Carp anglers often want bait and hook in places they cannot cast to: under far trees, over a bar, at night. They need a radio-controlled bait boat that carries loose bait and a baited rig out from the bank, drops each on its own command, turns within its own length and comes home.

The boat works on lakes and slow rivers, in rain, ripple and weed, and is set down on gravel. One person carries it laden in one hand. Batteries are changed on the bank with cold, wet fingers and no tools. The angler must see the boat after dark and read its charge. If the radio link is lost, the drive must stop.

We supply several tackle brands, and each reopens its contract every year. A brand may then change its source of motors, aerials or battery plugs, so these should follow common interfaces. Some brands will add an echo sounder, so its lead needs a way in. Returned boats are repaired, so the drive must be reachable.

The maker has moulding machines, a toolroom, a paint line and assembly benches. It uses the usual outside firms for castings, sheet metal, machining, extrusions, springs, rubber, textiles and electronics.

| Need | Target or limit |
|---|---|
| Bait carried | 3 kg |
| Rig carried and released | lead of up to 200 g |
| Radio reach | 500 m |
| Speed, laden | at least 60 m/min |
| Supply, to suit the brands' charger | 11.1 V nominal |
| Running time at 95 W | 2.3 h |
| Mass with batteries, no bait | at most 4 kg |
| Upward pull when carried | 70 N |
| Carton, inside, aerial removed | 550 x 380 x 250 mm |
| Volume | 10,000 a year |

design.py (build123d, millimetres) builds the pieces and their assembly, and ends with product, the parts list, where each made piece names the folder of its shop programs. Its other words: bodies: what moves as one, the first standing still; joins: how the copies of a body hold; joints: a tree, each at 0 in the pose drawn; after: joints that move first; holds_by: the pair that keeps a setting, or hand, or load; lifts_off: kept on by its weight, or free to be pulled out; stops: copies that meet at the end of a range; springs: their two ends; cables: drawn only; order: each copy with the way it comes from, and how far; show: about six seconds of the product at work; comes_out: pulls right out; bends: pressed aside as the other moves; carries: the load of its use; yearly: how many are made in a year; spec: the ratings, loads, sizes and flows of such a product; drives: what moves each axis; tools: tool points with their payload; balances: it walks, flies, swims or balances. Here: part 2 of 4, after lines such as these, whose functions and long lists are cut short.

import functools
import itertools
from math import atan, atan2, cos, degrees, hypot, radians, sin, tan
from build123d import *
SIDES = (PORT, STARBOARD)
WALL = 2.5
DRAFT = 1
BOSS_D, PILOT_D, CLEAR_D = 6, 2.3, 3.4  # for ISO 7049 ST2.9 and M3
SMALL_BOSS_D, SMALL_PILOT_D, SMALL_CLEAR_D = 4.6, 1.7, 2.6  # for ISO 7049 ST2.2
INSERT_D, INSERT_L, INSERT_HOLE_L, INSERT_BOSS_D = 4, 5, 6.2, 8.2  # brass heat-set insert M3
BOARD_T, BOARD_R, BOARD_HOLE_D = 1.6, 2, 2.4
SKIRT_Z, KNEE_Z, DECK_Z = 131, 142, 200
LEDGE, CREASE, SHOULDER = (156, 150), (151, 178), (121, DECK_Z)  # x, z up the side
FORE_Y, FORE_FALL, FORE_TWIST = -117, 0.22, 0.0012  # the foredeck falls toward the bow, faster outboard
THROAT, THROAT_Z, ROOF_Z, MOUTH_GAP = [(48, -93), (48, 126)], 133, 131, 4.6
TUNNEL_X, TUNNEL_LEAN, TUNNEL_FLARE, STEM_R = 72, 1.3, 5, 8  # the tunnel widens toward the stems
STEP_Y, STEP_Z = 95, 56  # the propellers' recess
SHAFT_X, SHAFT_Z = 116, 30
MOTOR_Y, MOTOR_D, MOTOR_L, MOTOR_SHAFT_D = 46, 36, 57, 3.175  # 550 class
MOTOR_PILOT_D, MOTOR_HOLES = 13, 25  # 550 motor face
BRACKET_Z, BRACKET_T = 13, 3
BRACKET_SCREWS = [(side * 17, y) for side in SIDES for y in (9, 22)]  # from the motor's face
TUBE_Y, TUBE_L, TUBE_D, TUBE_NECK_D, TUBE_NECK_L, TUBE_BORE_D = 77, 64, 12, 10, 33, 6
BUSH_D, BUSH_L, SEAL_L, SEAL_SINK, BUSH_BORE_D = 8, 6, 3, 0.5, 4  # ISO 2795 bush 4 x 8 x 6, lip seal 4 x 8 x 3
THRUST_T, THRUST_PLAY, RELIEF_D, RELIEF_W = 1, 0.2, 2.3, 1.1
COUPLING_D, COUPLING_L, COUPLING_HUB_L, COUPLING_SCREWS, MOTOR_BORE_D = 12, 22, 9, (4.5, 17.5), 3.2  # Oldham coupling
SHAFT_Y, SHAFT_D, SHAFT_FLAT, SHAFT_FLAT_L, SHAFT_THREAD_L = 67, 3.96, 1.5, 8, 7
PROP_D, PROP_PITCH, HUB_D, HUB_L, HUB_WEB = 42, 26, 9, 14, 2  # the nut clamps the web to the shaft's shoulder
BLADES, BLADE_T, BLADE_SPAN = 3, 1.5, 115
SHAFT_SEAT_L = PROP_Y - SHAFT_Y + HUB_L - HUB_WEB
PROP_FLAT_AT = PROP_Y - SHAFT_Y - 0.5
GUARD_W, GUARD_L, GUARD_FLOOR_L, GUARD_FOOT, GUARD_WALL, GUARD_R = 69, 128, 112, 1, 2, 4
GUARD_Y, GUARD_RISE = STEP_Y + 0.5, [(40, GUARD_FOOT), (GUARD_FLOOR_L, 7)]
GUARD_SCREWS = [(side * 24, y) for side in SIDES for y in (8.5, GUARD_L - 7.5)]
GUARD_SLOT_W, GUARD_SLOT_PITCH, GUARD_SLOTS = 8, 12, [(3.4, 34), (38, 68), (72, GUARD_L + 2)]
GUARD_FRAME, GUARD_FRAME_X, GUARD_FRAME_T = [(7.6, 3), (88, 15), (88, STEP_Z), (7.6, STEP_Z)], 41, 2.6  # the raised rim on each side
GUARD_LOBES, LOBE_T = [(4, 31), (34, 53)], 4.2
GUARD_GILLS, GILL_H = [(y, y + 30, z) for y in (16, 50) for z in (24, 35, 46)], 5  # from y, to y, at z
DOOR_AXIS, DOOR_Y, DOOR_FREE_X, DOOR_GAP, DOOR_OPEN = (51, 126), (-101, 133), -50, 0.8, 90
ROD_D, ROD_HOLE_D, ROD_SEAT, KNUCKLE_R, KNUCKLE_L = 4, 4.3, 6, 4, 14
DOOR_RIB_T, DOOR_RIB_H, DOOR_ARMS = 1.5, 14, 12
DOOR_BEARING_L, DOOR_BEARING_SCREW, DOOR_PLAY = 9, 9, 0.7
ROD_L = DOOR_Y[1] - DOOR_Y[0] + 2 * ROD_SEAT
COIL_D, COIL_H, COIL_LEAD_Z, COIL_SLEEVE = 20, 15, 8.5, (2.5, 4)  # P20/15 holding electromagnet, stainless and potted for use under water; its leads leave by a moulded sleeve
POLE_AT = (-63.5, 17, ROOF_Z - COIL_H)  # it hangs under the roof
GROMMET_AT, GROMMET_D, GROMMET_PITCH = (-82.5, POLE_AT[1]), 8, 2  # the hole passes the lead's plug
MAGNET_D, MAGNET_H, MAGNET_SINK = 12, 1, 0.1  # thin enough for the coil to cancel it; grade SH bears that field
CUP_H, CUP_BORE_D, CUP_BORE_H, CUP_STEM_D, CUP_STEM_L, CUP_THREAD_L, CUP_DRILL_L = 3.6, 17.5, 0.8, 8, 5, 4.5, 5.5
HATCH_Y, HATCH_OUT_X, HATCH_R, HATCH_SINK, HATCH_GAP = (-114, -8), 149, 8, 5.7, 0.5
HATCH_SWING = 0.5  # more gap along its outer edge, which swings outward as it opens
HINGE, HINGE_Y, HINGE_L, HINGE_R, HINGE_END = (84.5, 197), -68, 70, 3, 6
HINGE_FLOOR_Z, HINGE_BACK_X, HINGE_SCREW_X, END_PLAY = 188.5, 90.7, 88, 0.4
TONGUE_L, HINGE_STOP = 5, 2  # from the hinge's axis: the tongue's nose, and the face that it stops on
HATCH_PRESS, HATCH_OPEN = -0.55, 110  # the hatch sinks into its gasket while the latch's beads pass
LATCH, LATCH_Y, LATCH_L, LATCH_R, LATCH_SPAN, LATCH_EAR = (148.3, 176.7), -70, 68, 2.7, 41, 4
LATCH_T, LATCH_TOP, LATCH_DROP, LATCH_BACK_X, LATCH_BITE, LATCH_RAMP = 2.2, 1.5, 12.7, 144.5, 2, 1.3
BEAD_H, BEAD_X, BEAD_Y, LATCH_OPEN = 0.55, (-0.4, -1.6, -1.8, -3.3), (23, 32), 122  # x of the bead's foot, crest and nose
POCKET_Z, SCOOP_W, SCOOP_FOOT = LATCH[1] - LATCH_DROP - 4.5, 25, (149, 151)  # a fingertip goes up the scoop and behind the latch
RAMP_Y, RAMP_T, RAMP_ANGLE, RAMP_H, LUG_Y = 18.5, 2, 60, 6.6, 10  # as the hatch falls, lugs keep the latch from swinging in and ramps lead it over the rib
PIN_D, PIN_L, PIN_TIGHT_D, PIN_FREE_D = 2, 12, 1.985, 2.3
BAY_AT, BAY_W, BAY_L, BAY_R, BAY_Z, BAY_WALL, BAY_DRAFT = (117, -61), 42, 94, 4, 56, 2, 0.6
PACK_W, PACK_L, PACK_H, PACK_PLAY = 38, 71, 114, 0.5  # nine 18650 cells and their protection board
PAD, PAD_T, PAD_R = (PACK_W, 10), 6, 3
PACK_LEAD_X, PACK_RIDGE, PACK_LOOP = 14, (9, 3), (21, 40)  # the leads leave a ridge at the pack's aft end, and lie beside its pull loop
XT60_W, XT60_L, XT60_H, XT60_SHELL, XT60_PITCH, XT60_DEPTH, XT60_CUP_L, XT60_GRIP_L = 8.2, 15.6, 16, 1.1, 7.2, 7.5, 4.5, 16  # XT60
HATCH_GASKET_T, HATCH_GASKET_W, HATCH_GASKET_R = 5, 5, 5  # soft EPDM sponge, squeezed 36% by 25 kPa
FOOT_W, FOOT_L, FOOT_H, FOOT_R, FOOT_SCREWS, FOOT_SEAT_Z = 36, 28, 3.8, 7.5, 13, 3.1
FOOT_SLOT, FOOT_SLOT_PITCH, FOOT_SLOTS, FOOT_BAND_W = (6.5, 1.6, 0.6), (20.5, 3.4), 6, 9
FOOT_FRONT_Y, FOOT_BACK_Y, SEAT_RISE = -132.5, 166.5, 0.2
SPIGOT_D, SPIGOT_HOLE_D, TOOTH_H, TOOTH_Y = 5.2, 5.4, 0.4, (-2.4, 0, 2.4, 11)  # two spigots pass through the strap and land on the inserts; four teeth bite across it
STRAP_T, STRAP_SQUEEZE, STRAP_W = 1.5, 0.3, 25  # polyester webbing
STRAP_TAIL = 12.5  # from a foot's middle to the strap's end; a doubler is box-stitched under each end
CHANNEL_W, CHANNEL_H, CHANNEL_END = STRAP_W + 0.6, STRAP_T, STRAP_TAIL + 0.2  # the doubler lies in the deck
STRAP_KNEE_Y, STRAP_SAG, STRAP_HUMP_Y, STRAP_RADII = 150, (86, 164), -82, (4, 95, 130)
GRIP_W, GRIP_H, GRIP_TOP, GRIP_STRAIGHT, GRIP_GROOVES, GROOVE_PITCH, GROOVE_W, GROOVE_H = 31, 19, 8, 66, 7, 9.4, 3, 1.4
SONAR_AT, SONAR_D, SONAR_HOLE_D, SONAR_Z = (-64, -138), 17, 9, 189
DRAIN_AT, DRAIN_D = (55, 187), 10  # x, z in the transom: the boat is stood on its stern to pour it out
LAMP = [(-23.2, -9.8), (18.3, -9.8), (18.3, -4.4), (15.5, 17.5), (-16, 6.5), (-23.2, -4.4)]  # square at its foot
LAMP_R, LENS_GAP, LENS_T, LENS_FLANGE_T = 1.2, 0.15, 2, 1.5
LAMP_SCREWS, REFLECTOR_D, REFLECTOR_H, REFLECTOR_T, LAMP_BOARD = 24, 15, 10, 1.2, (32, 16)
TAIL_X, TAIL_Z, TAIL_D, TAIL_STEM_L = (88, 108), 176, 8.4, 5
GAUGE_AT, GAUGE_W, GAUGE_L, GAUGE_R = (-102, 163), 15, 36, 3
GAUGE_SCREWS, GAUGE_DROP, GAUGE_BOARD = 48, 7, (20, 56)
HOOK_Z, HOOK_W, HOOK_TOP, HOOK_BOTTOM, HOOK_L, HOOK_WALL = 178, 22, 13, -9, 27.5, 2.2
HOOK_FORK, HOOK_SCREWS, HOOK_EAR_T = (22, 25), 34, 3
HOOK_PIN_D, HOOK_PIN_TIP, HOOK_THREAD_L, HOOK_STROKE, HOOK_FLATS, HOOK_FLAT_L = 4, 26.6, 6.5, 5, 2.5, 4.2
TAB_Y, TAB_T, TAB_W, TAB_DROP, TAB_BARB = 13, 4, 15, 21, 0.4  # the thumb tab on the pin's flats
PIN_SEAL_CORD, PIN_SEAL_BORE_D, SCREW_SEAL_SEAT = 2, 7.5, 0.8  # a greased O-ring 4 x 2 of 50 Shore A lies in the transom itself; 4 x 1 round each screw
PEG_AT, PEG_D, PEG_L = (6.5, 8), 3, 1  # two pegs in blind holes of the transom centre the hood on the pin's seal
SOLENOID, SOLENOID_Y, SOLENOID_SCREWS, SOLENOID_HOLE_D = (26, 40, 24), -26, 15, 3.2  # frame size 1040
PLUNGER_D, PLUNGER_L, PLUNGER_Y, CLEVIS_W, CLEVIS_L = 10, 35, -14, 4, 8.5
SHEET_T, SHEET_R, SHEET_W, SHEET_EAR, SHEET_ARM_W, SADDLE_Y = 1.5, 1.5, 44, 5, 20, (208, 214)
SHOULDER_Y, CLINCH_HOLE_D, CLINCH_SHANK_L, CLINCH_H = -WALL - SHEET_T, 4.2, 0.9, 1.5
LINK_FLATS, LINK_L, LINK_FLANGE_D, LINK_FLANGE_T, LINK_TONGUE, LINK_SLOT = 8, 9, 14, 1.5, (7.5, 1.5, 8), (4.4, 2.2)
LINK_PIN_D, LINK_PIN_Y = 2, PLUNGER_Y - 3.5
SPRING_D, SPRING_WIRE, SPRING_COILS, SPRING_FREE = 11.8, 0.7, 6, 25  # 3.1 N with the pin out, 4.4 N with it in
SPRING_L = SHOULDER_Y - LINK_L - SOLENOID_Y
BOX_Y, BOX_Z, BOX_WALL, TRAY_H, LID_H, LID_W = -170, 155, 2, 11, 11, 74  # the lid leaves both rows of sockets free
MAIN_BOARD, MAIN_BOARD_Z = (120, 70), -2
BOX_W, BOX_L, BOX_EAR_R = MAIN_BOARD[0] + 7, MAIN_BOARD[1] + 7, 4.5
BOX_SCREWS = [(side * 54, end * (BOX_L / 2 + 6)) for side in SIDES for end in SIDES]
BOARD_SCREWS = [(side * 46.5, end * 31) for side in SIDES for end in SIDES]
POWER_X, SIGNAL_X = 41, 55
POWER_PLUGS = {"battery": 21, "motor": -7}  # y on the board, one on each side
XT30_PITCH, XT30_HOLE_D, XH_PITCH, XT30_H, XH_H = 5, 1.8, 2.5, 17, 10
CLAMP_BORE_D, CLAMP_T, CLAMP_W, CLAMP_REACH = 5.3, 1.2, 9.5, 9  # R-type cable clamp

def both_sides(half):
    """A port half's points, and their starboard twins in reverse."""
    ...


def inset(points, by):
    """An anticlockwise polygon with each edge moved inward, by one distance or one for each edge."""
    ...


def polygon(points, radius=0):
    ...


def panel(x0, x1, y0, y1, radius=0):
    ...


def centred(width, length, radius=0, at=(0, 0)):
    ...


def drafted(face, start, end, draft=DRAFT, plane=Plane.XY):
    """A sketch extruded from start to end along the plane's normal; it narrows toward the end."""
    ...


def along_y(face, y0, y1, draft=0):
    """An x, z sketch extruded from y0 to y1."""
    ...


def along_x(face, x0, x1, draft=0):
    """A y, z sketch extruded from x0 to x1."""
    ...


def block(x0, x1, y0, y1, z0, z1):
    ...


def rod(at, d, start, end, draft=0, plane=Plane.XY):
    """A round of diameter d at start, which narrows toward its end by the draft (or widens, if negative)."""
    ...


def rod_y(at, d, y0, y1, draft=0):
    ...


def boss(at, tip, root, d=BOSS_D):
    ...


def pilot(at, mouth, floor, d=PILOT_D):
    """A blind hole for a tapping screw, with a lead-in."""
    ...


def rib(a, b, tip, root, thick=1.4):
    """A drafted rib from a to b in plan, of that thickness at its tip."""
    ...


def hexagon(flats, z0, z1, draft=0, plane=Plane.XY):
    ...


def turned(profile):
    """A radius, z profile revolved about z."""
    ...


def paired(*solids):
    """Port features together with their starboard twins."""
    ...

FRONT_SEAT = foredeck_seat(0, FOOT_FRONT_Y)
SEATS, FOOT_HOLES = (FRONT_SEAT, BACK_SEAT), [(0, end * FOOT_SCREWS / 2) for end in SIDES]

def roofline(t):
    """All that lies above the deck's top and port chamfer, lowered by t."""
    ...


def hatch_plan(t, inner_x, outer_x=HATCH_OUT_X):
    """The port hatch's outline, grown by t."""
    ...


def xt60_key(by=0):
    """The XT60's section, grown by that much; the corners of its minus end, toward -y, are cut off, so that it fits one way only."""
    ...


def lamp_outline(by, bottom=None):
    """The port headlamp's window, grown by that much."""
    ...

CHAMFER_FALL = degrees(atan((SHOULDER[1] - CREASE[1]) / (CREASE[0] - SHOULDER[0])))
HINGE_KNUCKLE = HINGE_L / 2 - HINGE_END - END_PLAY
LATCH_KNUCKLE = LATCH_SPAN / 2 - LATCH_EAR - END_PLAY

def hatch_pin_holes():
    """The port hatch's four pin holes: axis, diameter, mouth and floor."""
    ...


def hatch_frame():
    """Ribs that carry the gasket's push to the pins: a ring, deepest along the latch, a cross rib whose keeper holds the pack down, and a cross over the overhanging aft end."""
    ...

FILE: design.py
@functools.cache
def make_hatch_port():
    under, (hx, hz), (lx, lz) = DECK_Z - WALL, HINGE, LATCH
    # Opened, the tongue's underside stands upright against the hinge block
    heel = lambda x: hz + (-HINGE_STOP + x * cos(radians(HATCH_OPEN))) / sin(radians(HATCH_OPEN))
    with BuildSketch() as knuckle:
        add(polygon([(hx + 6.2, DECK_Z), (hx - TONGUE_L + 0.1, DECK_Z), (hx - TONGUE_L, hz), (hx - TONGUE_L + 0.02, heel(-TONGUE_L)), (hx, heel(0)), (hx + 2.2, hz - 2), (hx + 6.2, under)]))
        with Locations(HINGE):
            Circle(HINGE_R - 0.1)
    skin, r = lambda x: CREASE[1] + (CREASE[0] - x) * tan(radians(CHAMFER_FALL)), LATCH_R - 0.1
    with BuildSketch() as eye:
        add(polygon([(lx - r, lz), (lx, lz), (lx, skin(lx)), (lx - 5, skin(lx - 5)), (lx - 5, skin(lx - 5) - 2), (lx - r - 0.1, lz + 3)]))
        with Locations(LATCH):
            Circle(r)
    with BuildPart() as hatch:
        add(drafted(hatch_plan(-HATCH_GAP, hx - 0.5, HATCH_OUT_X - HATCH_SWING), 172, DECK_Z + 1))
        add(roofline(WALL), mode=Mode.INTERSECT)
        add(roofline(0), mode=Mode.SUBTRACT)
        # Room for the hinge block and the latch's ears, and reliefs over the pins
        add([block(70, hx + HINGE_R + 0.5, HINGE_Y - HINGE_L / 2 - END_PLAY, HINGE_Y + HINGE_L / 2 + END_PLAY, 190, 205),
             *(block(lx - LATCH_R - 0.5, 160, LATCH_Y + end * LATCH_KNUCKLE, LATCH_Y + end * (LATCH_SPAN / 2 + END_PLAY), 165, 195) for end in SIDES),
             block(70, hx + 1.5, -150, 30, 190, hz + 1.3), block(lx - 1.4, 160, -150, 30, 165, lz + 1.3)], mode=Mode.SUBTRACT)
        # Knuckles, cored between their pin holes
        add(along_y(knuckle.face(), HINGE_Y - HINGE_KNUCKLE, HINGE_Y + HINGE_KNUCKLE))
        add(along_y(eye.face(), LATCH_Y - LATCH_KNUCKLE, LATCH_Y + LATCH_KNUCKLE))
        add([*(drafted(panel(hx - 0.9, hx + 7, HINGE_Y + y - 6, HINGE_Y + y + 6), 192, under) for y in (-14, 0, 14)),
             drafted(panel(lx - 4, lx + 0.6, LATCH_Y - 7, LATCH_Y + 7), 172, lz + 0.4)], mode=Mode.SUBTRACT)
        add([rod_y(at, d, mouth, floor) for at, d, mouth, floor in hatch_pin_holes()], mode=Mode.SUBTRACT)
        # Two lugs stand behind the latch's upper edge
        add([rib((lx - 1, LATCH_Y + end * LUG_Y), (lx + 1.3, LATCH_Y + end * LUG_Y), lz - LATCH_R - 1.8, lz - 1.5, 2) for end in SIDES])
        add(hatch_frame())
    return hatch.part


def make_hatch_starboard():
    with BuildPart() as hatch:
        add(make_hatch_port())
        mirror(about=Plane.YZ, mode=Mode.REPLACE)
    return hatch.part


def make_hinge_block():
    """About the hinge's axis; +x is outboard. The wall between its lugs stops the hatch's tongue."""
    floor, back, half = HINGE_FLOOR_Z - HINGE[1], HINGE_BACK_X - HINGE[0], HINGE_L / 2
    with BuildPart() as hinge:
        add(drafted(panel(-HINGE_R, back, -half, half), floor, floor + 2))
        add(drafted(panel(HINGE_STOP - 0.03, HINGE_STOP + 3, 1 - half, half - 1), floor + 1, -HINGE_R + 0.2, 0.6))
        for end in SIDES:
            add(drafted(panel(-HINGE_R, back, end * half, end * (half - HINGE_END - 0.1)), floor, 0, 0.7))
            add(rod_y((0, 0), 2 * HINGE_R - 0.2, end * (half - HINGE_END), end * (half - 0.1)))
            add(rod_y((0, 0), PIN_TIGHT_D, end * (half - 8), end * (half + 1)), mode=Mode.SUBTRACT)
            add(rod((HINGE_SCREW_X - HINGE[0], end * (HINGE_L - HINGE_END) / 2), SMALL_PILOT_D, floor, floor + 7.3), mode=Mode.SUBTRACT)
    return hinge.part


def make_latch():
    """About its pins' axis; +x is outboard. Its ramp draws the hatch onto the gasket, which then holds two beads up behind the deck's rib."""
    lean = (LEDGE[0] - CREASE[0]) / (CREASE[1] - LEDGE[1])
    skin = lambda z: CREASE[0] - LATCH[0] + (CREASE[1] - LATCH[1] - z) * lean
    top, foot, half, (back, crest, brow, nose) = -LATCH_R - 0.8, -LATCH_DROP - LATCH_T, LATCH_L / 2, BEAD_X
    ramp = lambda x: -LATCH_DROP + BEAD_H + x - brow
    flap = [(skin(-LATCH_TOP), -LATCH_TOP), (skin(-LATCH_TOP) - LATCH_T, -LATCH_TOP), (skin(-LATCH_DROP) - LATCH_T, 0.03 - LATCH_DROP), (brow - BEAD_H - 0.06, -0.06 - LATCH_DROP),
            (nose, ramp(nose)), (nose, foot + 0.1), (skin(foot), foot)]
    bead = [(back + 0.2, -LATCH_DROP - 0.1), (crest, ramp(brow)), (brow, ramp(brow)), (nose, ramp(nose)), (back, ramp(nose))]
    ear = [(skin(-0.5) - 0.4, -0.5), (0.6, -0.5), (0.6, top), (skin(top - 1) - LATCH_T, top - 1), (skin(top - 1), top - 1)]
    with BuildPart() as latch:
        add([along_y(polygon(flap), -half, half), *(along_y(polygon(bead), *(end * y for y in BEAD_Y)) for end in SIDES)])
        add(along_x(panel(-half, half, foot - 2, 0), skin(foot), nose - 1, DRAFT), mode=Mode.INTERSECT)
        add(block(-5, 5, -LATCH_SPAN / 2, LATCH_SPAN / 2, top, 0), mode=Mode.SUBTRACT)
        # Over the scoop the hook is left out, so that a fingertip gets behind the flap
        add(along_x(panel(-SCOOP_W / 2, SCOOP_W / 2, foot - 1, -LATCH_DROP + 1), nose - 1, skin(-LATCH_DROP) - LATCH_T, DRAFT), mode=Mode.SUBTRACT)
        for end in SIDES:
            span = end * (LATCH_SPAN / 2 - LATCH_EAR), end * LATCH_SPAN / 2
            add([rod_y((0, 0), 2 * LATCH_R, *span), along_y(polygon(ear), *span)])
        add(rod_y((0, 0), PIN_FREE_D - 0.1, -half - 1, half + 1), mode=Mode.SUBTRACT)
    return latch.part


HATCH_GASKET_AT = (SHOULDER[0] - (HATCH_SINK + HATCH_GASKET_R) * tan(radians(CHAMFER_FALL / 2)), BAY_AT[1], DECK_Z - HATCH_SINK)
HATCH_GASKET_FLAT = HATCH_GASKET_AT[0] - BAY_AT[0] + BAY_W / 2  # from the well's inner edge to the bend
HATCH_GASKET_SLOPE = (BAY_AT[0] + BAY_W / 2 - HATCH_GASKET_AT[0] - HATCH_GASKET_R * sin(radians(CHAMFER_FALL))) / cos(radians(CHAMFER_FALL))


def make_hatch_gasket():
    """A foam frame that lies over the deck's shoulder; its origin is where the bend begins."""
    half, bend = BAY_L / 2, Axis((0, 0, -HATCH_GASKET_R), (0, 1, 0))
    arms = [(end * half, end * (half + HATCH_GASKET_W)) for end in SIDES]

    def leg(reach):
        way = 1 if reach > 0 else -1
        return drafted(panel(0, reach + way * HATCH_GASKET_W, -half - HATCH_GASKET_W, half + HATCH_GASKET_W), 0, HATCH_GASKET_T, 0).cut(block(-way, reach, -half, half, -1, HATCH_GASKET_T + 1))

    with BuildPart() as gasket:
        add(leg(-HATCH_GASKET_FLAT))
        for y0, y1 in arms:
            revolve(Plane.YZ * panel(y0, y1, 0, HATCH_GASKET_T), bend, CHAMFER_FALL)
        add(leg(HATCH_GASKET_SLOPE).rotate(bend, CHAMFER_FALL))
    return gasket.part


def make_battery_pad():
    """Closed-cell sponge, which takes up no water; one lies under each end of the pack."""
    with BuildPart() as pad:
        with BuildSketch():
            RectangleRounded(*PAD, PAD_R)
        extrude(amount=PAD_T)
    return pad.part


# Handle


def strap_run():
    """The strap's underside from its stern end forward: (frame, straight length, turn, radius) for each stretch; a turn up is positive."""
    on_seat = lambda y: FRONT_SEAT.origin.Z + FORE_FALL * (y - FRONT_SEAT.origin.Y)
    end_y = FRONT_SEAT.origin.Y - STRAP_TAIL * cos(atan(FORE_FALL))
    corners = [Vector(0, y, z) for y, z in [(FOOT_BACK_Y + STRAP_TAIL, DECK_Z), (STRAP_KNEE_Y, DECK_Z), STRAP_SAG, (STRAP_HUMP_Y, on_seat(STRAP_HUMP_Y)), (end_y, on_seat(end_y))]]
    ways = [(b - a).normalized() for a, b in zip(corners, corners[1:])]
    climbs = [degrees(atan2(w.Z, -w.Y)) for w in ways]
    turns = [b - a for a, b in zip(climbs, climbs[1:])] + [0]
    cuts = [r * tan(radians(abs(a)) / 2) for r, a in zip((*STRAP_RADII, 0), turns)]
    return [(Plane(a + w * before, x_dir=w, z_dir=w.cross(Vector(1, 0, 0))), (b - a).length - before - after, turn, r)
            for a, b, w, before, after, turn, r in zip(corners, corners[1:], ways, [0, *cuts], cuts, turns, (*STRAP_RADII, 0))]


def bend_axis(frame, length, turn, radius):
    return Axis(frame.from_local_coords((length, 0, radius if turn > 0 else -radius)), frame.y_dir * (-1 if turn > 0 else 1))


@functools.cache
def make_handle_strap():
    """It keeps its full width through the grip; its ends and holes are cut hot, which seals the weave."""
    section = panel(-STRAP_W / 2, STRAP_W / 2, 0, STRAP_T)
    with BuildPart() as strap:
        for frame, length, turn, radius in strap_run():
            add(drafted(panel(0, length, -STRAP_W / 2, STRAP_W / 2), 0, STRAP_T, 0, frame))
            if turn:
                revolve(frame.location * (Plane.YZ.offset(length) * section), bend_axis(frame, length, turn, radius), abs(turn))
        add([rod(at, SPIGOT_HOLE_D, -3, 3, 0, seat) for seat in SEATS for at in FOOT_HOLES], mode=Mode.SUBTRACT)
    return strap.part


def make_strap_doubler():
    with BuildPart() as doubler:
        with BuildSketch():
            Rectangle(STRAP_W, 2 * STRAP_TAIL)
            with Locations(*FOOT_HOLES):
                Circle(SPIGOT_HOLE_D / 2, mode=Mode.SUBTRACT)
        extrude(amount=STRAP_T)
    return doubler.part


def grip_section(sunk=0):
    """An oval with a flat back; the finger grooves are sunk into its belly and flanks."""
    with BuildSketch() as section:
        with Locations((0, sunk / 2)):
            Ellipse(GRIP_W / 2 - sunk, GRIP_H / 2 - sunk / 2)
        add(panel(-GRIP_W, GRIP_W, GRIP_TOP, GRIP_H), mode=Mode.SUBTRACT)
    return section.face()


@functools.cache
def make_handle_grip():
    _, (frame, length, turn, radius), (straight, *_), _ = strap_run()
    axis, start = bend_axis(frame, length, turn, radius), frame.location * Pos(length, 0, STRAP_T / 2) * Plane.YZ.location
    edges = [0, *(degrees(((k + 0.85) * GROOVE_PITCH + way * GROOVE_W / 2) / radius) for k in range(GRIP_GROOVES) for way in (-1, 1)), turn]
    with BuildPart() as grip:
        for k, (a, b) in enumerate(zip(edges, edges[1:])):
            revolve((start * grip_section(GROOVE_H * (k % 2))).rotate(axis, a), axis, b - a)
        add(drafted(Pos(0, STRAP_T / 2) * grip_section(), 0, GRIP_STRAIGHT, 0, Plane(straight.location * Plane.YZ.location)))
        ends = grip.faces().filter_by(GeomType.PLANE).filter_by(lambda f: any(abs(f.normal_at().dot(p.x_dir)) > 0.999 for p in (frame, straight))).sort_by(SortBy.AREA)[-2:]
        fillet([edge for face in ends for edge in face.edges()], 2)
        add(make_handle_strap(), mode=Mode.SUBTRACT)
    return grip.part


def make_handle_foot():
    """It clamps the strap, which leaves toward +y."""
    roof, (slot_l, slot_w, slot_h) = STRAP_T - STRAP_SQUEEZE, FOOT_SLOT
    with BuildSketch() as plan:
        Rectangle(FOOT_W, FOOT_L)
        fillet(plan.vertices().group_by(Axis.Y)[0], FOOT_R)
        fillet(plan.vertices().group_by(Axis.Y)[-1], 2.5)
    with BuildPart() as foot:
        add(drafted(plan.face(), 0, FOOT_H, 10))
        fillet(foot.edges().group_by(Axis.Z)[-1], 1.2)
        add(drafted(centred(FOOT_BAND_W, FOOT_SCREWS + FOOT_BAND_W, 4), FOOT_H, FOOT_SEAT_Z, 10), mode=Mode.SUBTRACT)
        with BuildSketch(Plane.XY.offset(FOOT_H)):
            with GridLocations(*FOOT_SLOT_PITCH, 2, FOOT_SLOTS):
                Rectangle(slot_l, slot_w)
        extrude(amount=-slot_h, mode=Mode.SUBTRACT)
        # The strap's channel, with its teeth and spigots
        add(block(-CHANNEL_W / 2, CHANNEL_W / 2, -CHANNEL_END, FOOT_L, 0, roof), mode=Mode.SUBTRACT)
        add([along_x(polygon([(y - 0.6, roof), (y - 0.2, roof - TOOTH_H), (y + 0.2, roof - TOOTH_H), (y + 0.6, roof)]), -CHANNEL_W / 2, CHANNEL_W / 2) for y in TOOTH_Y])
        add([rod(at, SPIGOT_D, roof, -CHANNEL_H, DRAFT) for at in FOOT_HOLES])
        with Locations(*FOOT_HOLES):
            Hole(1.6)  # M3, close
    return foot.part


# Lamps

REFLECTOR_Z = -LENS_T - REFLECTOR_H - 0.3
LAMP_HOLES = [(side * LAMP_SCREWS / 2, 0) for side in SIDES]


@functools.cache
def make_headlamp_lens_port():
    back = -WALL - LENS_FLANGE_T
    with BuildPart() as lens:
        add([drafted(lamp_outline(-LENS_GAP), -WALL, 0, 0), drafted(lamp_outline(1.8, 0.6), -WALL, back, 0)])
        add(drafted(polygon(inset(LAMP, 1.6), 1), back, -LENS_T, 0), mode=Mode.SUBTRACT)
        add([boss(at, REFLECTOR_Z + REFLECTOR_T, -LENS_T + 0.5, SMALL_BOSS_D) for at in LAMP_HOLES])
        add([pilot(at, REFLECTOR_Z + REFLECTOR_T, -LENS_T - 0.5, SMALL_PILOT_D + 0.1) for at in LAMP_HOLES], mode=Mode.SUBTRACT)
    return lens.part


def make_headlamp_lens_starboard():
    with BuildPart() as lens:
        add(make_headlamp_lens_port())
        mirror(about=Plane.YZ, mode=Mode.REPLACE)
    return lens.part


def make_reflector():
    """A cone inside a skirt, with two ears that the lens's posts clamp to the lamp board."""
    mouth, throat_r = REFLECTOR_D / 2, 3.2
    with BuildPart() as reflector:
        add(turned([(throat_r, 0), (throat_r + 1, 0), (mouth - 1.5, REFLECTOR_H / 2 + 1), (mouth - 0.9, REFLECTOR_H / 2 + 1), (mouth - 0.7, 0), (mouth + 0.3, 0),
                    (mouth, REFLECTOR_H), (mouth - 1.2, REFLECTOR_H)]))
        add(paired(drafted(panel(mouth - 0.4, LAMP_SCREWS / 2 + 3, -2.6, 2.6), 0, REFLECTOR_T, 0)))
        with Locations(*LAMP_HOLES):
            Hole(SMALL_CLEAR_D / 2)
    return reflector.part


def small_board(size, holes):
    with BuildPart() as board:
        with BuildSketch():
            RectangleRounded(*size, BOARD_R)
            with Locations(*holes):
                Circle(BOARD_HOLE_D / 2, mode=Mode.SUBTRACT)
        extrude(amount=BOARD_T)
    return board.part


GAUGE_HOLES = [(0, end * GAUGE_SCREWS / 2) for end in SIDES]


def make_headlamp_board():
    return small_board(LAMP_BOARD, LAMP_HOLES)


def make_gauge_board():
    return small_board(GAUGE_BOARD, GAUGE_HOLES)


def make_gauge_lens():
    with BuildPart() as lens:
        add([drafted(centred(GAUGE_W - 2 * LENS_GAP, GAUGE_L - 2 * LENS_GAP, GAUGE_R - LENS_GAP), -WALL, 0.4, 0),
             drafted(centred(GAUGE_W + 4, GAUGE_L + 4, GAUGE_R + 2), -WALL, -WALL - LENS_FLANGE_T, 0)])
        fillet(lens.edges().group_by(Axis.Z)[-1], 0.4)
        add(drafted(centred(GAUGE_W - 4, GAUGE_L - 4, GAUGE_R - 2), -WALL - LENS_FLANGE_T, 0.4 - LENS_T, 0), mode=Mode.SUBTRACT)
    return lens.part


def make_tail_lens():
    """A dome over a 5 mm LED."""
    with BuildPart() as lens:
        with BuildSketch(Plane.XZ):
            with BuildLine():
                Polyline((0, 4.2), (1.6, 3.8), (2.52, 1.6), (2.6, -TAIL_STEM_L), (TAIL_D / 2 - 0.4, -TAIL_STEM_L), (TAIL_D / 2 - 0.05, -TAIL_STEM_L + 0.6), (TAIL_D / 2, 0), (6, 0), (6, 1.5), (4.4, 1.5))
                RadiusArc((4.4, 1.5), (0, 5.9), -4.4)
                Line((0, 5.9), (0, 4.2))
            make_face()
        revolve(axis=Axis.Z)
    return lens.part


def make_sonar_plug():
    """A blanking plug whose stem is squeezed in the deck's hole, and whose bead snaps in under it."""
    hole, head = SONAR_HOLE_D / 2 + 0.3, SONAR_D / 2 - 0.6
    with BuildPart() as plug:
        add(turned([(0, 1.4), (3, 1.4), (3.6, 2.8), (head - 0.6, 2.8), (head, 2.2), (head, 0), (hole, 0), (hole, -WALL), (hole + 0.6, -WALL),
                    (hole + 0.6, -WALL - 0.6), (hole - 0.8, -WALL - 2.4), (2.2, -WALL - 2.4), (2, -1), (0, -1)]))
    return plug.part


def make_drain_bung():
    """Its stem is squeezed in the transom, its bead snaps in behind it, and it is pulled by its knob."""
    hole = DRAIN_D / 2 + 0.3
    with BuildPart() as bung:
        add(turned([(0, 9), (3.2, 9), (4, 8.2), (4, 7), (2.8, 5.5), (2.8, 2.5), (7.4, 2.5), (8, 1.9), (8, 0), (hole, 0), (hole, -WALL), (hole + 0.6, -WALL),
                    (hole + 0.6, -WALL - 0.6), (hole - 0.8, -WALL - 2.4), (2.6, -WALL - 2.4), (2.4, -0.5), (0, -0.5)]))
    return bung.part


# Shaft lines: each round piece lies along its own z, which points aft


def make_motor_bracket():
    """The motor's face is at y = 0 and its axis at z = 0."""
    foot = BRACKET_Z - SHAFT_Z
    with BuildPart() as bracket:
        add(along_x(polygon([(0, foot), (BRACKET_T + 0.2, foot), (BRACKET_T - 0.2, 18), (0, 18)]), -16, 16))
        add(along_y(polygon(both_sides([(15, foot), (14, 10), (7, 18)])), -1, 5), mode=Mode.INTERSECT)
        for side in SIDES:
            add(drafted(panel(side * 9, side * 22, 0, 27), foot, foot + BRACKET_T, 0))
            add(rib((side * 11, 1), (side * 11, 26), 12, foot + 1, 1.8).cut(along_x(polygon([(2, 12.5), (27, foot + 2), (27, 12.5)]), -20, 20)))
        add([rod_y((0, 0), MOTOR_PILOT_D + 0.15, -1, 5), *(rod_y((0, end * MOTOR_HOLES / 2), CLEAR_D, -1, 5) for end in SIDES)], mode=Mode.SUBTRACT)
        add([rod_y((0, end * MOTOR_HOLES / 2), 6.6, BRACKET_T - 0.3, 6) for end in SIDES], mode=Mode.SUBTRACT)
        add([rod(at, CLEAR_D, foot - 1, foot + 5) for at in BRACKET_SCREWS], mode=Mode.SUBTRACT)
    return bracket.part


def make_stern_tube():
    seat, bore, aft = BUSH_D / 2, TUBE_BORE_D / 2, TUBE_L - BUSH_L - SEAL_L - SEAL_SINK
    with BuildPart() as tube:
        add(turned([(seat + 0.3, 0), (TUBE_NECK_D / 2 - 0.4, 0), (TUBE_NECK_D / 2, 0.4), (TUBE_NECK_D / 2, TUBE_NECK_L), (TUBE_D / 2, TUBE_NECK_L),
                    (TUBE_D / 2, TUBE_L - 0.5), (TUBE_D / 2 - 0.5, TUBE_L), (seat + 0.3, TUBE_L), (seat, TUBE_L - 0.3), (seat, aft), (bore, aft),
                    (bore, BUSH_L), (seat, BUSH_L), (seat, 0.3)]))
    return tube.part


def make_propeller_shaft():
    r, tip = SHAFT_D / 2, SHAFT_SEAT_L + SHAFT_THREAD_L
    with BuildPart() as shaft:
        add(turned([(0, 0), (r - 0.3, 0), (r, 0.3), (r, SHAFT_SEAT_L), (RELIEF_D / 2, SHAFT_SEAT_L), (RELIEF_D / 2, SHAFT_SEAT_L + RELIEF_W),
                    (1.5, SHAFT_SEAT_L + RELIEF_W), (1.5, tip - 0.4), (1.1, tip), (0, tip)]))  # M3
        add([block(-3, 3, SHAFT_FLAT, 3, -1, SHAFT_FLAT_L), block(-3, 3, SHAFT_FLAT, 3, PROP_FLAT_AT, SHAFT_SEAT_L)], mode=Mode.SUBTRACT)
    return shaft.part


def screw_sector(start, end, lift, top, inner=2, outer=PROP_D / 2 + 2):
    """The room between a right-handed helical face of the propeller's pitch and the same face raised by top, from one angle to another."""
    steps = [start + (end - start) * k / 8 for k in range(9)]
    place = lambda a: Rot(0, 0, a) * Pos(0, 0, HUB_L / 2 + lift + a * PROP_PITCH / 360) * Plane.XZ.location
    return Solid.make_loft([place(a) * panel(inner, outer, 0, top).outer_wire() for a in steps])


def under_blades():
    """The room ahead of each blade of the right-handed propeller."""
    share = 180 / BLADES
    return [screw_sector(-share, share, -HUB_L, HUB_L).rotate(Axis.Z, 2 * share * k) for k in range(BLADES)]

@functools.cache
def make_propeller_starboard():  # right-handed
    taper, ahead = HUB_L * tan(radians(DRAFT)), under_blades()
    with BuildSketch() as plan:
        with Locations((PROP_D / 2 - 10, 0)):
            Ellipse(10, 8.6)
    with BuildPart() as blade:
        add(screw_sector(-BLADE_SPAN / 2, BLADE_SPAN / 2, -BLADE_T / 2, BLADE_T, HUB_D / 2 - 1))
        add(drafted(plan.face(), 0, HUB_L, 0), mode=Mode.INTERSECT)
    with BuildPart() as propeller:
        # The hub is drafted away from the blades on both sides
        add(rod((0, 0), HUB_D + 2 * taper, 0, HUB_L, DRAFT))
        add([room.cut(rod((0, 0), HUB_D - taper, 0, HUB_L, -DRAFT)) for room in ahead], mode=Mode.SUBTRACT)
        with PolarLocations(0, BLADES):
            add(blade.part)
        with BuildSketch(Plane.XY.offset(HUB_L - HUB_WEB)):
            Circle(BUSH_BORE_D / 2 + 0.03)
            add(panel(-3, 3, SHAFT_FLAT + 0.05, 3), mode=Mode.SUBTRACT)
        extrude(amount=HUB_WEB - HUB_L, taper=-0.55, mode=Mode.SUBTRACT)
        add(rod((0, 0), 3.05, HUB_L - HUB_WEB, HUB_L), mode=Mode.SUBTRACT)  # M3
    return propeller.part


def make_propeller_port():
    with BuildPart() as propeller:
        add(make_propeller_starboard())
        mirror(about=Plane.YZ, mode=Mode.REPLACE)
    return propeller.part


@functools.cache
def guard_body(t=0):
    """The guard's cage, t below the skin."""
    (y0, z0), (y1, z1) = GUARD_RISE
    with BuildPart() as body:
        add(drafted(panel(t - GUARD_W / 2, GUARD_W / 2 - t, t, GUARD_L + 20, GUARD_R - t), STEP_Z, -1))
        add(along_x(polygon(inset([(-20, z0), (y0, z0), (y1, z1), (2 * GUARD_L - y1, 2 * STEP_Z - z1), (-20, 2 * STEP_Z - z1)], t)), -60, 60), mode=Mode.INTERSECT)
    return body.part


def guard_slots():
    """The slots of the guard's floor, which run up its back. A driver reaches the screws through them."""
    return [drafted(panel(k * GUARD_SLOT_PITCH - GUARD_SLOT_W / 2, k * GUARD_SLOT_PITCH + GUARD_SLOT_W / 2, y0, y1), 0, STEP_Z - WALL, 0.6) for k in range(-2, 3) for y0, y1 in GUARD_SLOTS]


def guard_gills():
    """The slots of the guard's port wall."""
    return [along_x(panel(y0, y1, z - GILL_H / 2, z + GILL_H / 2, 2), GUARD_W / 2 + 1, GUARD_W / 2 - 5, 2) for y0, y1, z in GUARD_GILLS]


def guard_notch():
    return along_y(polygon(both_sides([(6, SHAFT_Z - 9), (9, SHAFT_Z - 5), (10, STEP_Z + 2)])), -1, 3.5)


@functools.cache
def make_guard():
    root = GUARD_W / 2 - 1.5
    with BuildPart() as rim:
        add(along_x(polygon(GUARD_FRAME, 4), root, GUARD_FRAME_X, 2))
        add(along_x(polygon(inset(GUARD_FRAME, GUARD_FRAME_T), 2), GUARD_FRAME_X, root, 2), mode=Mode.SUBTRACT)
    with BuildPart() as lobes:
        add([along_x(panel(1.4, 1.4 + LOBE_T, z0, z1, 2), root - 2.2, GUARD_FRAME_X, 1) for z0, z1 in GUARD_LOBES])
        fillet(lobes.edges().group_by(Axis.X)[-1], 1.5)
    with BuildPart() as guard:
        add([guard_body(), *paired(rim.part, lobes.part)])
        add(guard_body(GUARD_WALL), mode=Mode.SUBTRACT)
        # Lugs for the screws; the front ones stand on tall posts
        add([drafted(panel(x - 3.9, x + 3.9, 1.2, 5.5), 2, STEP_Z - WALL, 0.6) for x, y in GUARD_SCREWS if y < GUARD_L / 2])
        add([*guard_slots(), *paired(*guard_gills()), guard_notch()], mode=Mode.SUBTRACT)
        add([block(x - 3.3, x + 3.3, y + way * 3.6, y - way * 6.6, STEP_Z - WALL, STEP_Z) for x, y in GUARD_SCREWS for way in [1 if y < GUARD_L / 2 else -1]])
        add([rod(at, CLEAR_D, STEP_Z - WALL - 0.1, STEP_Z + 1) for at in GUARD_SCREWS], mode=Mode.SUBTRACT)
    return guard.part


# Door

DOOR_TOP = ROOF_Z - DOOR_GAP - DOOR_AXIS[1]
CUP_AT = (POLE_AT[0] - DOOR_AXIS[0], POLE_AT[1], POLE_AT[2] - DOOR_AXIS[1])
ARM_TOP, CUP_SEAT = CUP_AT[2] - CUP_H - 0.4, CUP_AT[2] - CUP_H - CUP_STEM_L


def arm_tip():
    """The corner of each arm that meets the tunnel's wall when the door is full open."""
    reach, past, lean = -CUP_AT[0] - 1, radians(DOOR_OPEN - 90), tan(radians(TUNNEL_LEAN))
    wall = TUNNEL_X - DOOR_AXIS[0] + (ROOF_Z - DOOR_AXIS[1] + reach * cos(past)) * lean
    return -reach, -(wall - reach * sin(past)) / (cos(past) + sin(past) * lean)


@functools.cache
def make_hopper_door():
    """About its hinge's axis."""
    (y0, y1), free, under = DOOR_Y, DOOR_FREE_X - DOOR_AXIS[0], DOOR_TOP - WALL
    (mx, my, _), (ax, az), tip = CUP_AT, arm_tip(), under - DOOR_RIB_H
    arm = along_y(polygon([(ax, az), (free, az + 1), (free / 2, tip), (-5, tip), (-5, under), (free, under), (free, ARM_TOP), (ax - 0.3, ARM_TOP)]), y0, y1)
    with BuildPart() as door:
        add(drafted(panel(free, -1.5, y0, y1), under, DOOR_TOP, 0))
        add([rib((x, y0 + 0.5), (x, y1 - 0.5), tip, under, DOOR_RIB_T) for x in (free + 1.5, free / 2, -5.5)])
        add([rib((free + 1, y), (-5, y), tip, under, DOOR_RIB_T) for y in (y0 + 1.5, my - 62, my + 62, y1 - 1.5)])
        # The seat of the magnet's cup, between two arms
        add([rib((mx - 2, my + end * DOOR_ARMS / 2), (-5, my + end * DOOR_ARMS / 2), az, under, DOOR_RIB_T).intersect(arm).solid() for end in SIDES])
        add(rod((mx, my), CUP_STEM_D + 4.4, ARM_TOP, CUP_SEAT - WALL, DRAFT))
        add([rod((mx, my), CUP_STEM_D + 0.2, CUP_SEAT, ARM_TOP, -0.6), rod((mx, my), CLEAR_D, CUP_SEAT, CUP_SEAT - WALL)], mode=Mode.SUBTRACT)
        for a, b in ((y0, y0 + KNUCKLE_L), (y1, y1 - KNUCKLE_L)):
            add([rod_y((0, 0), 2 * KNUCKLE_R, a, b), block(-5.5, 0, a, b, 0, under)])
        add(rod_y((0, 0), ROD_HOLE_D, y0 - 1, y1 + 1), mode=Mode.SUBTRACT)
    return door.part


def make_door_rod():
    with BuildPart() as door_rod:
        Cylinder(ROD_D / 2, ROD_L, align=(Align.CENTER, Align.CENTER, Align.MIN))
        chamfer(door_rod.edges().filter_by(GeomType.CIRCLE), 0.3)
    return door_rod.part


def make_door_bearing():
    """About the rod's axis; its blind hole opens toward +y."""
    top, half = ROOF_Z - DOOR_AXIS[1], DOOR_BEARING_L / 2
    with BuildPart() as bearing:
        add(along_y(panel(-DOOR_BEARING_SCREW - 4, DOOR_BEARING_SCREW + 4, top - WALL, top), -half, half))
        add([rod_y((0, 0), ROD_D + 4, -half, half), along_y(polygon(both_sides([(3.95, 0.3), (4.3, top - 1)])), -half, half)])
        add(rod_y((0, 0), ROD_D + 0.2, half, half - ROD_SEAT + DOOR_PLAY - 0.6), mode=Mode.SUBTRACT)
        add([rod((side * DOOR_BEARING_SCREW, 0), CLEAR_D, 0, top + 1) for side in SIDES], mode=Mode.SUBTRACT)
    return bearing.part


def make_magnet_cup():
    """Its rim, at z = 0, meets the electromagnet's shell and closes the magnet's circuit."""
    rim, stem, seat, foot = COIL_D / 2, CUP_STEM_D / 2, MAGNET_H + MAGNET_SINK, -CUP_H - CUP_STEM_L
    with BuildPart() as cup:
        add(turned([(0, foot), (stem - 0.5, foot), (stem, foot + 0.5), (stem, -CUP_H), (rim - 0.3, -CUP_H), (rim, 0.3 - CUP_H), (rim, 0), (CUP_BORE_D / 2, 0),
                    (CUP_BORE_D / 2, -CUP_BORE_H), (MAGNET_D / 2 + 0.1, -CUP_BORE_H), (MAGNET_D / 2 + 0.1, -seat), (0, -seat)]))
        add([rod((0, 0), 3, foot, foot + CUP_THREAD_L), rod((0, 0), 2.5, foot, foot + CUP_DRILL_L)], mode=Mode.SUBTRACT)  # M3
    return cup.part


# Hook release: y points aft along the pin


def hook_fork():
    return drafted(panel(-HOOK_W / 2 - 2, HOOK_W / 2 + 2, *HOOK_FORK), HOOK_BOTTOM, HOOK_TOP - HOOK_WALL)


def make_hook_housing():
    """A hood on the transom. The rig's loop hangs on the pin, in the fork between its last two walls."""
    half, ears = HOOK_W / 2, HOOK_SCREWS / 2 + 4.5
    with BuildPart() as housing:
        add(along_y(polygon(both_sides([(half, HOOK_BOTTOM), (half - 0.5, HOOK_TOP - 2), (half - 2, HOOK_TOP)])), 0, HOOK_L))
        add(along_y(polygon(both_sides([(ears, HOOK_BOTTOM), (ears - 0.3, 3), (ears - 2, 5)])), 0, 5).intersect(
            along_x(polygon([(0, HOOK_BOTTOM), (HOOK_EAR_T + 0.08, HOOK_BOTTOM), (HOOK_EAR_T - 0.08, 5), (0, 5)]), -ears, ears)))
        add(drafted(panel(HOOK_WALL - half, half - HOOK_WALL, HOOK_EAR_T + 0.3, HOOK_FORK[0] - HOOK_WALL), HOOK_BOTTOM, HOOK_TOP - HOOK_WALL), mode=Mode.SUBTRACT)
        add(hook_fork(), mode=Mode.SUBTRACT)
        add(rod_y((0, 0), HOOK_PIN_D + 0.3, -1, HOOK_L + 1), mode=Mode.SUBTRACT)
        add([rod_y((side * HOOK_SCREWS / 2, 0), d, -1, depth) for side in SIDES for d, depth in ((CLEAR_D, 5), (6.1, SCREW_SEAL_SEAT))], mode=Mode.SUBTRACT)
        add(paired(rod_y(PEG_AT, PEG_D, 0, -PEG_L, 5)))
    return housing.part


HOOK_PIN_L = HOOK_PIN_TIP - SHOULDER_Y + HOOK_THREAD_L
HOOK_FLAT_AT = HOOK_PIN_L - HOOK_PIN_TIP + TAB_Y - (HOOK_FLAT_L - TAB_T) / 2


def make_hook_pin():
    r = HOOK_PIN_D / 2
    with BuildPart() as pin:
        add(turned([(0, 0), (1.1, 0), (1.5, 0.4), (1.5, HOOK_THREAD_L - RELIEF_W), (RELIEF_D / 2, HOOK_THREAD_L - RELIEF_W), (RELIEF_D / 2, HOOK_THREAD_L),
                    (r, HOOK_THREAD_L), (r, HOOK_PIN_L - 0.6), (r - 0.6, HOOK_PIN_L), (0, HOOK_PIN_L)]))  # M3 at its foot
        add(paired(block(HOOK_FLATS / 2, r + 1, -r, r, HOOK_FLAT_AT, HOOK_FLAT_AT + HOOK_FLAT_L)), mode=Mode.SUBTRACT)  # for a spanner, and then the tab
    return pin.part


def make_hook_tab():
    """It snaps onto the pin's flats and hangs below the hood; a thumb pushes it forward to hang or free a rig."""
    flat, r, half, neck = HOOK_FLATS / 2 + 0.02, HOOK_PIN_D / 2 + 0.03, TAB_W / 2, HOOK_BOTTOM - 1
    barb = flat - TAB_BARB
    round_at = lambda x: (r * r - x * x) ** 0.5
    jaw = [(0, neck), (flat + 2.2, neck), (flat + 1.6, 3.4), (flat + 0.2, 3.4), (barb, 2.3), (barb, round_at(barb)), (flat, round_at(flat)),
           (flat, -round_at(flat)), (barb, -round_at(barb)), (barb, neck + 2.5), (0, neck + 2.5)]
    with BuildPart() as tab:
        add(along_y(polygon([*jaw[1:-1], *((-x, z) for x, z in reversed(jaw[1:-1]))]), 0, TAB_T))
        add(along_y(panel(-half, half, -TAB_DROP, neck + 1.5, 3), 0, WALL, DRAFT))
    return tab.part


def link_slot(end=LINK_TONGUE[1]):
    """The cross pin bears on the slot's forward side, and slides along it."""
    length, width = LINK_SLOT
    return drafted(centred(length, width, width / 2 - 0.1, (0, LINK_PIN_Y + (width - LINK_PIN_D) / 2)), -LINK_TONGUE[1], end, 0)


def make_hook_link():
    """A barrel with flats for a spanner, into whose insert the pin is screwed; a flange for the spring; and a slotted tongue."""
    seat, (width, thick, reach) = SHOULDER_Y - LINK_L, LINK_TONGUE
    with BuildPart() as link:
        add(rod_y((0, 0), LINK_FLANGE_D, seat, seat + LINK_FLANGE_T, DRAFT))
        add(hexagon(LINK_FLATS, -seat - LINK_FLANGE_T, -SHOULDER_Y, DRAFT, Plane.XZ).rotate(Axis.Y, 30))
        add(along_y(centred(width, thick + 0.1), seat, seat - reach, 0.6))
        add([rod_y((0, 0), INSERT_D, SHOULDER_Y, SHOULDER_Y - HOOK_THREAD_L - 1), link_slot()], mode=Mode.SUBTRACT)
    return link.part


def make_hook_spring():
    with BuildPart() as spring:
        with BuildSketch():
            Circle(SPRING_D / 2)
            Circle(SPRING_D / 2 - SPRING_WIRE, mode=Mode.SUBTRACT)
        extrude(amount=SPRING_L)
    return spring.part


SOLENOID_FOOT = -SOLENOID[2] / 2
SOLENOID_HOLES = [(0, SOLENOID_Y - SOLENOID[1] / 2 + end * SOLENOID_SCREWS / 2) for end in SIDES]
SHEET_END = SOLENOID_Y - SOLENOID[1]
SHEET_HOLES = [(0, HOOK_PIN_D + 1.2), *((side * HOOK_SCREWS / 2, CLINCH_HOLE_D) for side in SIDES)]


def make_solenoid_bracket():
    """It is fitted with its shelf on top, so that a spanner reaches the link's flats from below."""
    low, outer = SOLENOID_FOOT - SHEET_T, SHEET_R + SHEET_T
    with BuildPart() as bracket:
        with BuildSketch(Plane.YZ) as section:
            Polygon((SHEET_END, low), (-WALL, low), (-WALL, SHEET_EAR), (SHOULDER_Y, SHEET_EAR), (SHOULDER_Y, SOLENOID_FOOT), (SHEET_END, SOLENOID_FOOT), align=None)
            fillet(section.vertices().sort_by_distance((-WALL, low))[0], outer)
            fillet(section.vertices().sort_by_distance((SHOULDER_Y, SOLENOID_FOOT))[0], SHEET_R)
        extrude(amount=SHEET_W / 2, both=True)
        add(paired(block(SHEET_ARM_W / 2, SHEET_W, SHEET_END - 1, 0, low - 1, -SHEET_EAR)), mode=Mode.SUBTRACT)
        add([rod_y((x, 0), d, -10, 0) for x, d in SHEET_HOLES] + [rod(at, SOLENOID_HOLE_D, low - 1, 0) for at in SOLENOID_HOLES], mode=Mode.SUBTRACT)
    return bracket.part


# Main board and its housing; z = 0 is the seat on the deck's posts


def box_ears(inner_x):
    """Four ears, from inner_x out to the screws."""
    ears = [drafted(panel(side * inner_x, x + side * BOX_EAR_R, end * (BOX_L / 2 - 1.5), y + end * BOX_EAR_R), 0, BOX_WALL, 0)
            for x, y in BOX_SCREWS for side, end in [(x / abs(x), y / abs(y))]]
    return [ear.cut(rod(at, CLEAR_D, -1, BOX_WALL + 1)) for ear, at in zip(ears, BOX_SCREWS)]


def make_board_tray():
    floor = BOX_WALL - TRAY_H
    with BuildPart() as tray:
        add(drafted(centred(BOX_W, BOX_L, 3), BOX_WALL, floor))
        add(box_ears(BOX_SCREWS[0][0] - BOX_EAR_R))
        add(drafted(centred(BOX_W - 2 * BOX_WALL, BOX_L - 2 * BOX_WALL, 1), BOX_WALL, floor + BOX_WALL - 0.5), mode=Mode.SUBTRACT)
        add([boss(at, MAIN_BOARD_Z, floor + 1, SMALL_BOSS_D) for at in BOARD_SCREWS])
        add([pilot(at, MAIN_BOARD_Z, floor + 1.5, SMALL_PILOT_D) for at in BOARD_SCREWS], mode=Mode.SUBTRACT)
    return tray.part


def coax_notch():
    """The antenna's lead, plugged in before the lid goes on, leaves by this."""
    return along_y(polygon(both_sides([(2, 0), (1.6, LID_H - BOX_WALL - 1)])), -BOX_L / 2 - 0.1, -BOX_L / 2 + BOX_WALL + 0.3)


def make_board_lid():
    with BuildPart() as lid:
        add(drafted(centred(LID_W, BOX_L, 3), 0, LID_H))
        add(box_ears(LID_W / 2 - 10))
        add([drafted(centred(LID_W - 2 * BOX_WALL, BOX_L - 2 * BOX_WALL, 1), 0, LID_H - BOX_WALL), coax_notch()], mode=Mode.SUBTRACT)
    return lid.part


def make_main_board():
    with BuildPart() as board:
        add(small_board(MAIN_BOARD, BOARD_SCREWS))
        with Locations(*((side * POWER_X, y + end * XT30_PITCH / 2) for y in POWER_PLUGS.values() for side in SIDES for end in SIDES)):
            Hole(XT30_HOLE_D / 2)
    return board.part


# Bought parts

MOTOR_SHAFT_L, MOTOR_TABS, MOTOR_TAB_L, BUTTON_L, BUTTON_TABS, BUTTON_TAB_L = 16, 26, 6, 17, 7, 5
SMA_THREAD_L, SMA_NUT_H, SMA_TAIL, SMA_MATE = 15, 4, 9, 5  # 6.6 of the barrel stays free; SMA asks 5.54
WASHER_T, SMALL_WASHER_T, SET_SCREW_L, COIL_THREAD_L, HOOK_SCREW_L, HINGE_SCREW_L = 0.5, 0.3, 4, 6, 10, 9.5
POWER_WIRE_D, SIGNAL_WIRE_D, COAX_D = 2.6, 1.3, 1.2  # 1.5 mm2, 0.25 mm2, RG1.13


def make_motor_can():
    with BuildPart() as can:
        add([rod((0, 0), MOTOR_D, 0, -MOTOR_L), rod((0, 0), MOTOR_D + 2, -12, -42), rod((0, 0), MOTOR_PILOT_D, 0, 4), rod((0, 0), 10, -MOTOR_L, -MOTOR_L - 4)])
        add([block(side * MOTOR_TABS / 2 - 0.3, side * MOTOR_TABS / 2 + 0.3, -2.4, 2.4, -MOTOR_L - MOTOR_TAB_L, -MOTOR_L) for side in SIDES])
        add([rod((0, 0), MOTOR_SHAFT_D + 0.08, 5, -MOTOR_L - 5), *(rod((0, end * MOTOR_HOLES / 2), 3, 0, -5) for end in SIDES)], mode=Mode.SUBTRACT)
        add([rod((0, 0), 26, -7, -MOTOR_L + 7)], mode=Mode.SUBTRACT)
    return can.part


def make_motor_rotor():
    with BuildPart() as rotor:
        add([rod((0, 0), MOTOR_SHAFT_D, MOTOR_SHAFT_L, -MOTOR_L - 4.5), rod((0, 0), 25, -7.2, -MOTOR_L + 7.2)])
        add(block(-2, 2, 1.2, 2, 7, MOTOR_SHAFT_L), mode=Mode.SUBTRACT)
    return rotor.part


def make_coupling():
    """Two hubs and the sliding disc between them, which takes up 0.8 of offset; drawn as one."""
    r, disc, aft = COUPLING_D / 2, COUPLING_D / 2 - 0.3, COUPLING_L - COUPLING_HUB_L
    with BuildPart() as coupling:
        add(turned([(MOTOR_BORE_D / 2 + 0.3, 0), (r, 0), (r, COUPLING_HUB_L), (disc, COUPLING_HUB_L), (disc, aft), (r, aft), (r, COUPLING_L),
                    (BUSH_BORE_D / 2 + 0.3, COUPLING_L), (BUSH_BORE_D / 2, COUPLING_L - 0.3), (BUSH_BORE_D / 2, aft), (0, aft), (0, COUPLING_HUB_L),
                    (MOTOR_BORE_D / 2, COUPLING_HUB_L), (MOTOR_BORE_D / 2, 0.3)]))
        add([rod_y((0, z), 3, 0, r + 1) for z in COUPLING_SCREWS], mode=Mode.SUBTRACT)  # M3
    return coupling.part


def ring(outer, inner, height):
    with BuildPart() as part:
        with BuildSketch():
            Circle(outer / 2)
            Circle(inner / 2, mode=Mode.SUBTRACT)
        extrude(amount=height)
    return part.part


def make_bush():
    return ring(BUSH_D + 0.03, BUSH_BORE_D, BUSH_L)


def make_lip_seal():
    with BuildPart() as seal:
        add(turned([(SHAFT_D / 2 + 0.1, 0), (BUSH_D / 2 + 0.1, 0), (BUSH_D / 2 + 0.1, SEAL_L), (3.3, SEAL_L), (3.2, 1), (2.6, 1), (2.5, 2.2), (SHAFT_D / 2 - 0.1, 2.2), (SHAFT_D / 2 - 0.1, 1.6)]))
    return seal.part


def make_thrust_washer():
    return ring(12, 4.3, THRUST_T)


XT60_POLES = [(0, end * XT60_PITCH / 2) for end in SIDES]  # plus, minus


def make_battery_pack():
    (ridge_l, ridge_h), (loop_w, loop_l) = PACK_RIDGE, PACK_LOOP
    with BuildPart() as pack:
        add(along_y(panel(-PACK_W / 2, PACK_W / 2, 0, PACK_H, 4), -PACK_L / 2, PACK_L / 2))
        add(drafted(centred(PACK_W, PACK_L, 3), 0, PACK_H, 0), mode=Mode.INTERSECT)
        add(along_y(panel(-PACK_LEAD_X - 2, PACK_LEAD_X + 2, PACK_H - 2, PACK_H + ridge_h, 1.5), PACK_L / 2 - ridge_l, PACK_L / 2))
        # A loop of cord for two fingers, which lies flat under the hatch
        at = (0, PACK_L / 2 - ridge_l - loop_l / 2)
        add(drafted(centred(loop_w + 3, loop_l + 3, 9.5, at).cut(centred(loop_w, loop_l, 8, at)), PACK_H, PACK_H + 1.5, 0))
    return pack.part


def make_pack_plug():
    """The XT60 socket on the pack's lead; z = 0 lies on the mouth of the boat's plug."""
    with BuildPart() as plug:
        add([drafted(xt60_key(-XT60_SHELL - 0.1), 0, 0.3 - XT60_DEPTH, 0), drafted(centred(XT60_W + 0.4, XT60_L + 0.4, 1), 0, XT60_GRIP_L, 0)])
        add([rod(at, 3.55, -XT60_DEPTH, 0) for at in XT60_POLES], mode=Mode.SUBTRACT)
    return plug.part


def make_battery_plug():
    with BuildPart() as plug:
        add(drafted(xt60_key(), 0, XT60_H, 0))
        add(drafted(xt60_key(-XT60_SHELL), XT60_H, XT60_H - XT60_DEPTH, 0), mode=Mode.SUBTRACT)
        add([rod(at, d, start, end) for at in XT60_POLES for d, start, end in ((3.5, XT60_H - XT60_DEPTH, XT60_H - 1), (4.2, 0, -XT60_CUP_L))])
    return plug.part


def make_lead_clamp():
    """Its screw stands on the origin, and the wires run through its loop along y."""
    loop, outer = (-CLAMP_REACH, CLAMP_BORE_D / 2 + CLAMP_T), CLAMP_BORE_D + 2 * CLAMP_T
    with BuildPart() as clamp:
        add([rod_y(loop, outer, -CLAMP_W / 2, CLAMP_W / 2), block(-CLAMP_REACH, CLAMP_W / 2, -CLAMP_W / 2, CLAMP_W / 2, 0, 2 * CLAMP_T)])
        add([rod_y(loop, CLAMP_BORE_D, -CLAMP_W, CLAMP_W), rod((0, 0), CLEAR_D, 0, 2 * CLAMP_T)], mode=Mode.SUBTRACT)
    return clamp.part


def make_electromagnet():
    with BuildPart() as electromagnet:
        add([rod((0, 0), COIL_D, 0, COIL_H), rod((0, COIL_LEAD_Z), COIL_SLEEVE[1], 0, -COIL_D / 2 - COIL_SLEEVE[0], 0, Plane.YZ)])
        add(rod((0, 0), 3, COIL_H, COIL_H - COIL_THREAD_L), mode=Mode.SUBTRACT)
    return electromagnet.part


def make_lead_grommet():
    """It is threaded on the electromagnet's two wires before their plug, and is squeezed round them in the hull's hole."""
    hole = GROMMET_D / 2 + 0.45
    with BuildPart() as grommet:
        add(turned([(0, -1.5), (hole + 1, -1.5), (hole + 1, 0), (hole, 0), (hole, WALL), (hole + 0.35, WALL), (hole + 0.35, WALL + 0.6), (hole - 0.8, WALL + 2.4), (0, WALL + 2.4)]))
        add([rod((0, end * GROMMET_PITCH / 2), SIGNAL_WIRE_D, -2, WALL + 3) for end in SIDES], mode=Mode.SUBTRACT)
    return grommet.part


def make_door_magnet():
    with BuildPart() as magnet:
        add(rod((0, 0), MAGNET_D, 0, MAGNET_H))
        chamfer(magnet.edges().filter_by(GeomType.CIRCLE), 0.15)
    return magnet.part


def plunger_body(d, nose):
    """A round with a coned tail, from its nose forward."""
    return (Pos(0, nose) * Rot(90, 0, 0) * turned([(0, 0), (d / 2, 0), (d / 2, PLUNGER_L - 6), (1.5, PLUNGER_L), (0, PLUNGER_L)])).solid()


def make_solenoid_frame():
    w, length, h = SOLENOID
    with BuildPart() as frame:
        add(block(-w / 2, w / 2, SOLENOID_Y - length, SOLENOID_Y, -h / 2, h / 2))
        add([block(side * (w / 2 - 1.5), side * w, SOLENOID_Y - length + 2, SOLENOID_Y - 2, 2 - h / 2, h / 2 - 2) for side in SIDES], mode=Mode.SUBTRACT)
        add([plunger_body(PLUNGER_D + 0.15, PLUNGER_Y - HOOK_STROKE), *(rod(at, 3, -h / 2, 4.2 - h / 2) for at in SOLENOID_HOLES)], mode=Mode.SUBTRACT)
    return frame.part


def make_solenoid_plunger():
    with BuildPart() as plunger:
        add(plunger_body(PLUNGER_D, PLUNGER_Y))
        add([block(-PLUNGER_D, PLUNGER_D, PLUNGER_Y - CLEVIS_L, PLUNGER_Y, -CLEVIS_W / 2, CLEVIS_W / 2), rod((0, LINK_PIN_Y), LINK_PIN_D, -PLUNGER_D, PLUNGER_D)], mode=Mode.SUBTRACT)
    return plunger.part


def o_ring(bore, cord):
    with BuildPart() as seal:
        Torus((bore + cord) / 2, cord / 2)
    return seal.part


def make_pin_seal():
    return o_ring(HOOK_PIN_D, PIN_SEAL_CORD)


def make_screw_seal():
    return o_ring(4, 1)


def make_insert():
    with BuildPart() as insert:
        add(rod((0, 0), INSERT_D, 0, -INSERT_L))
        Hole(1.5)
    return insert.part
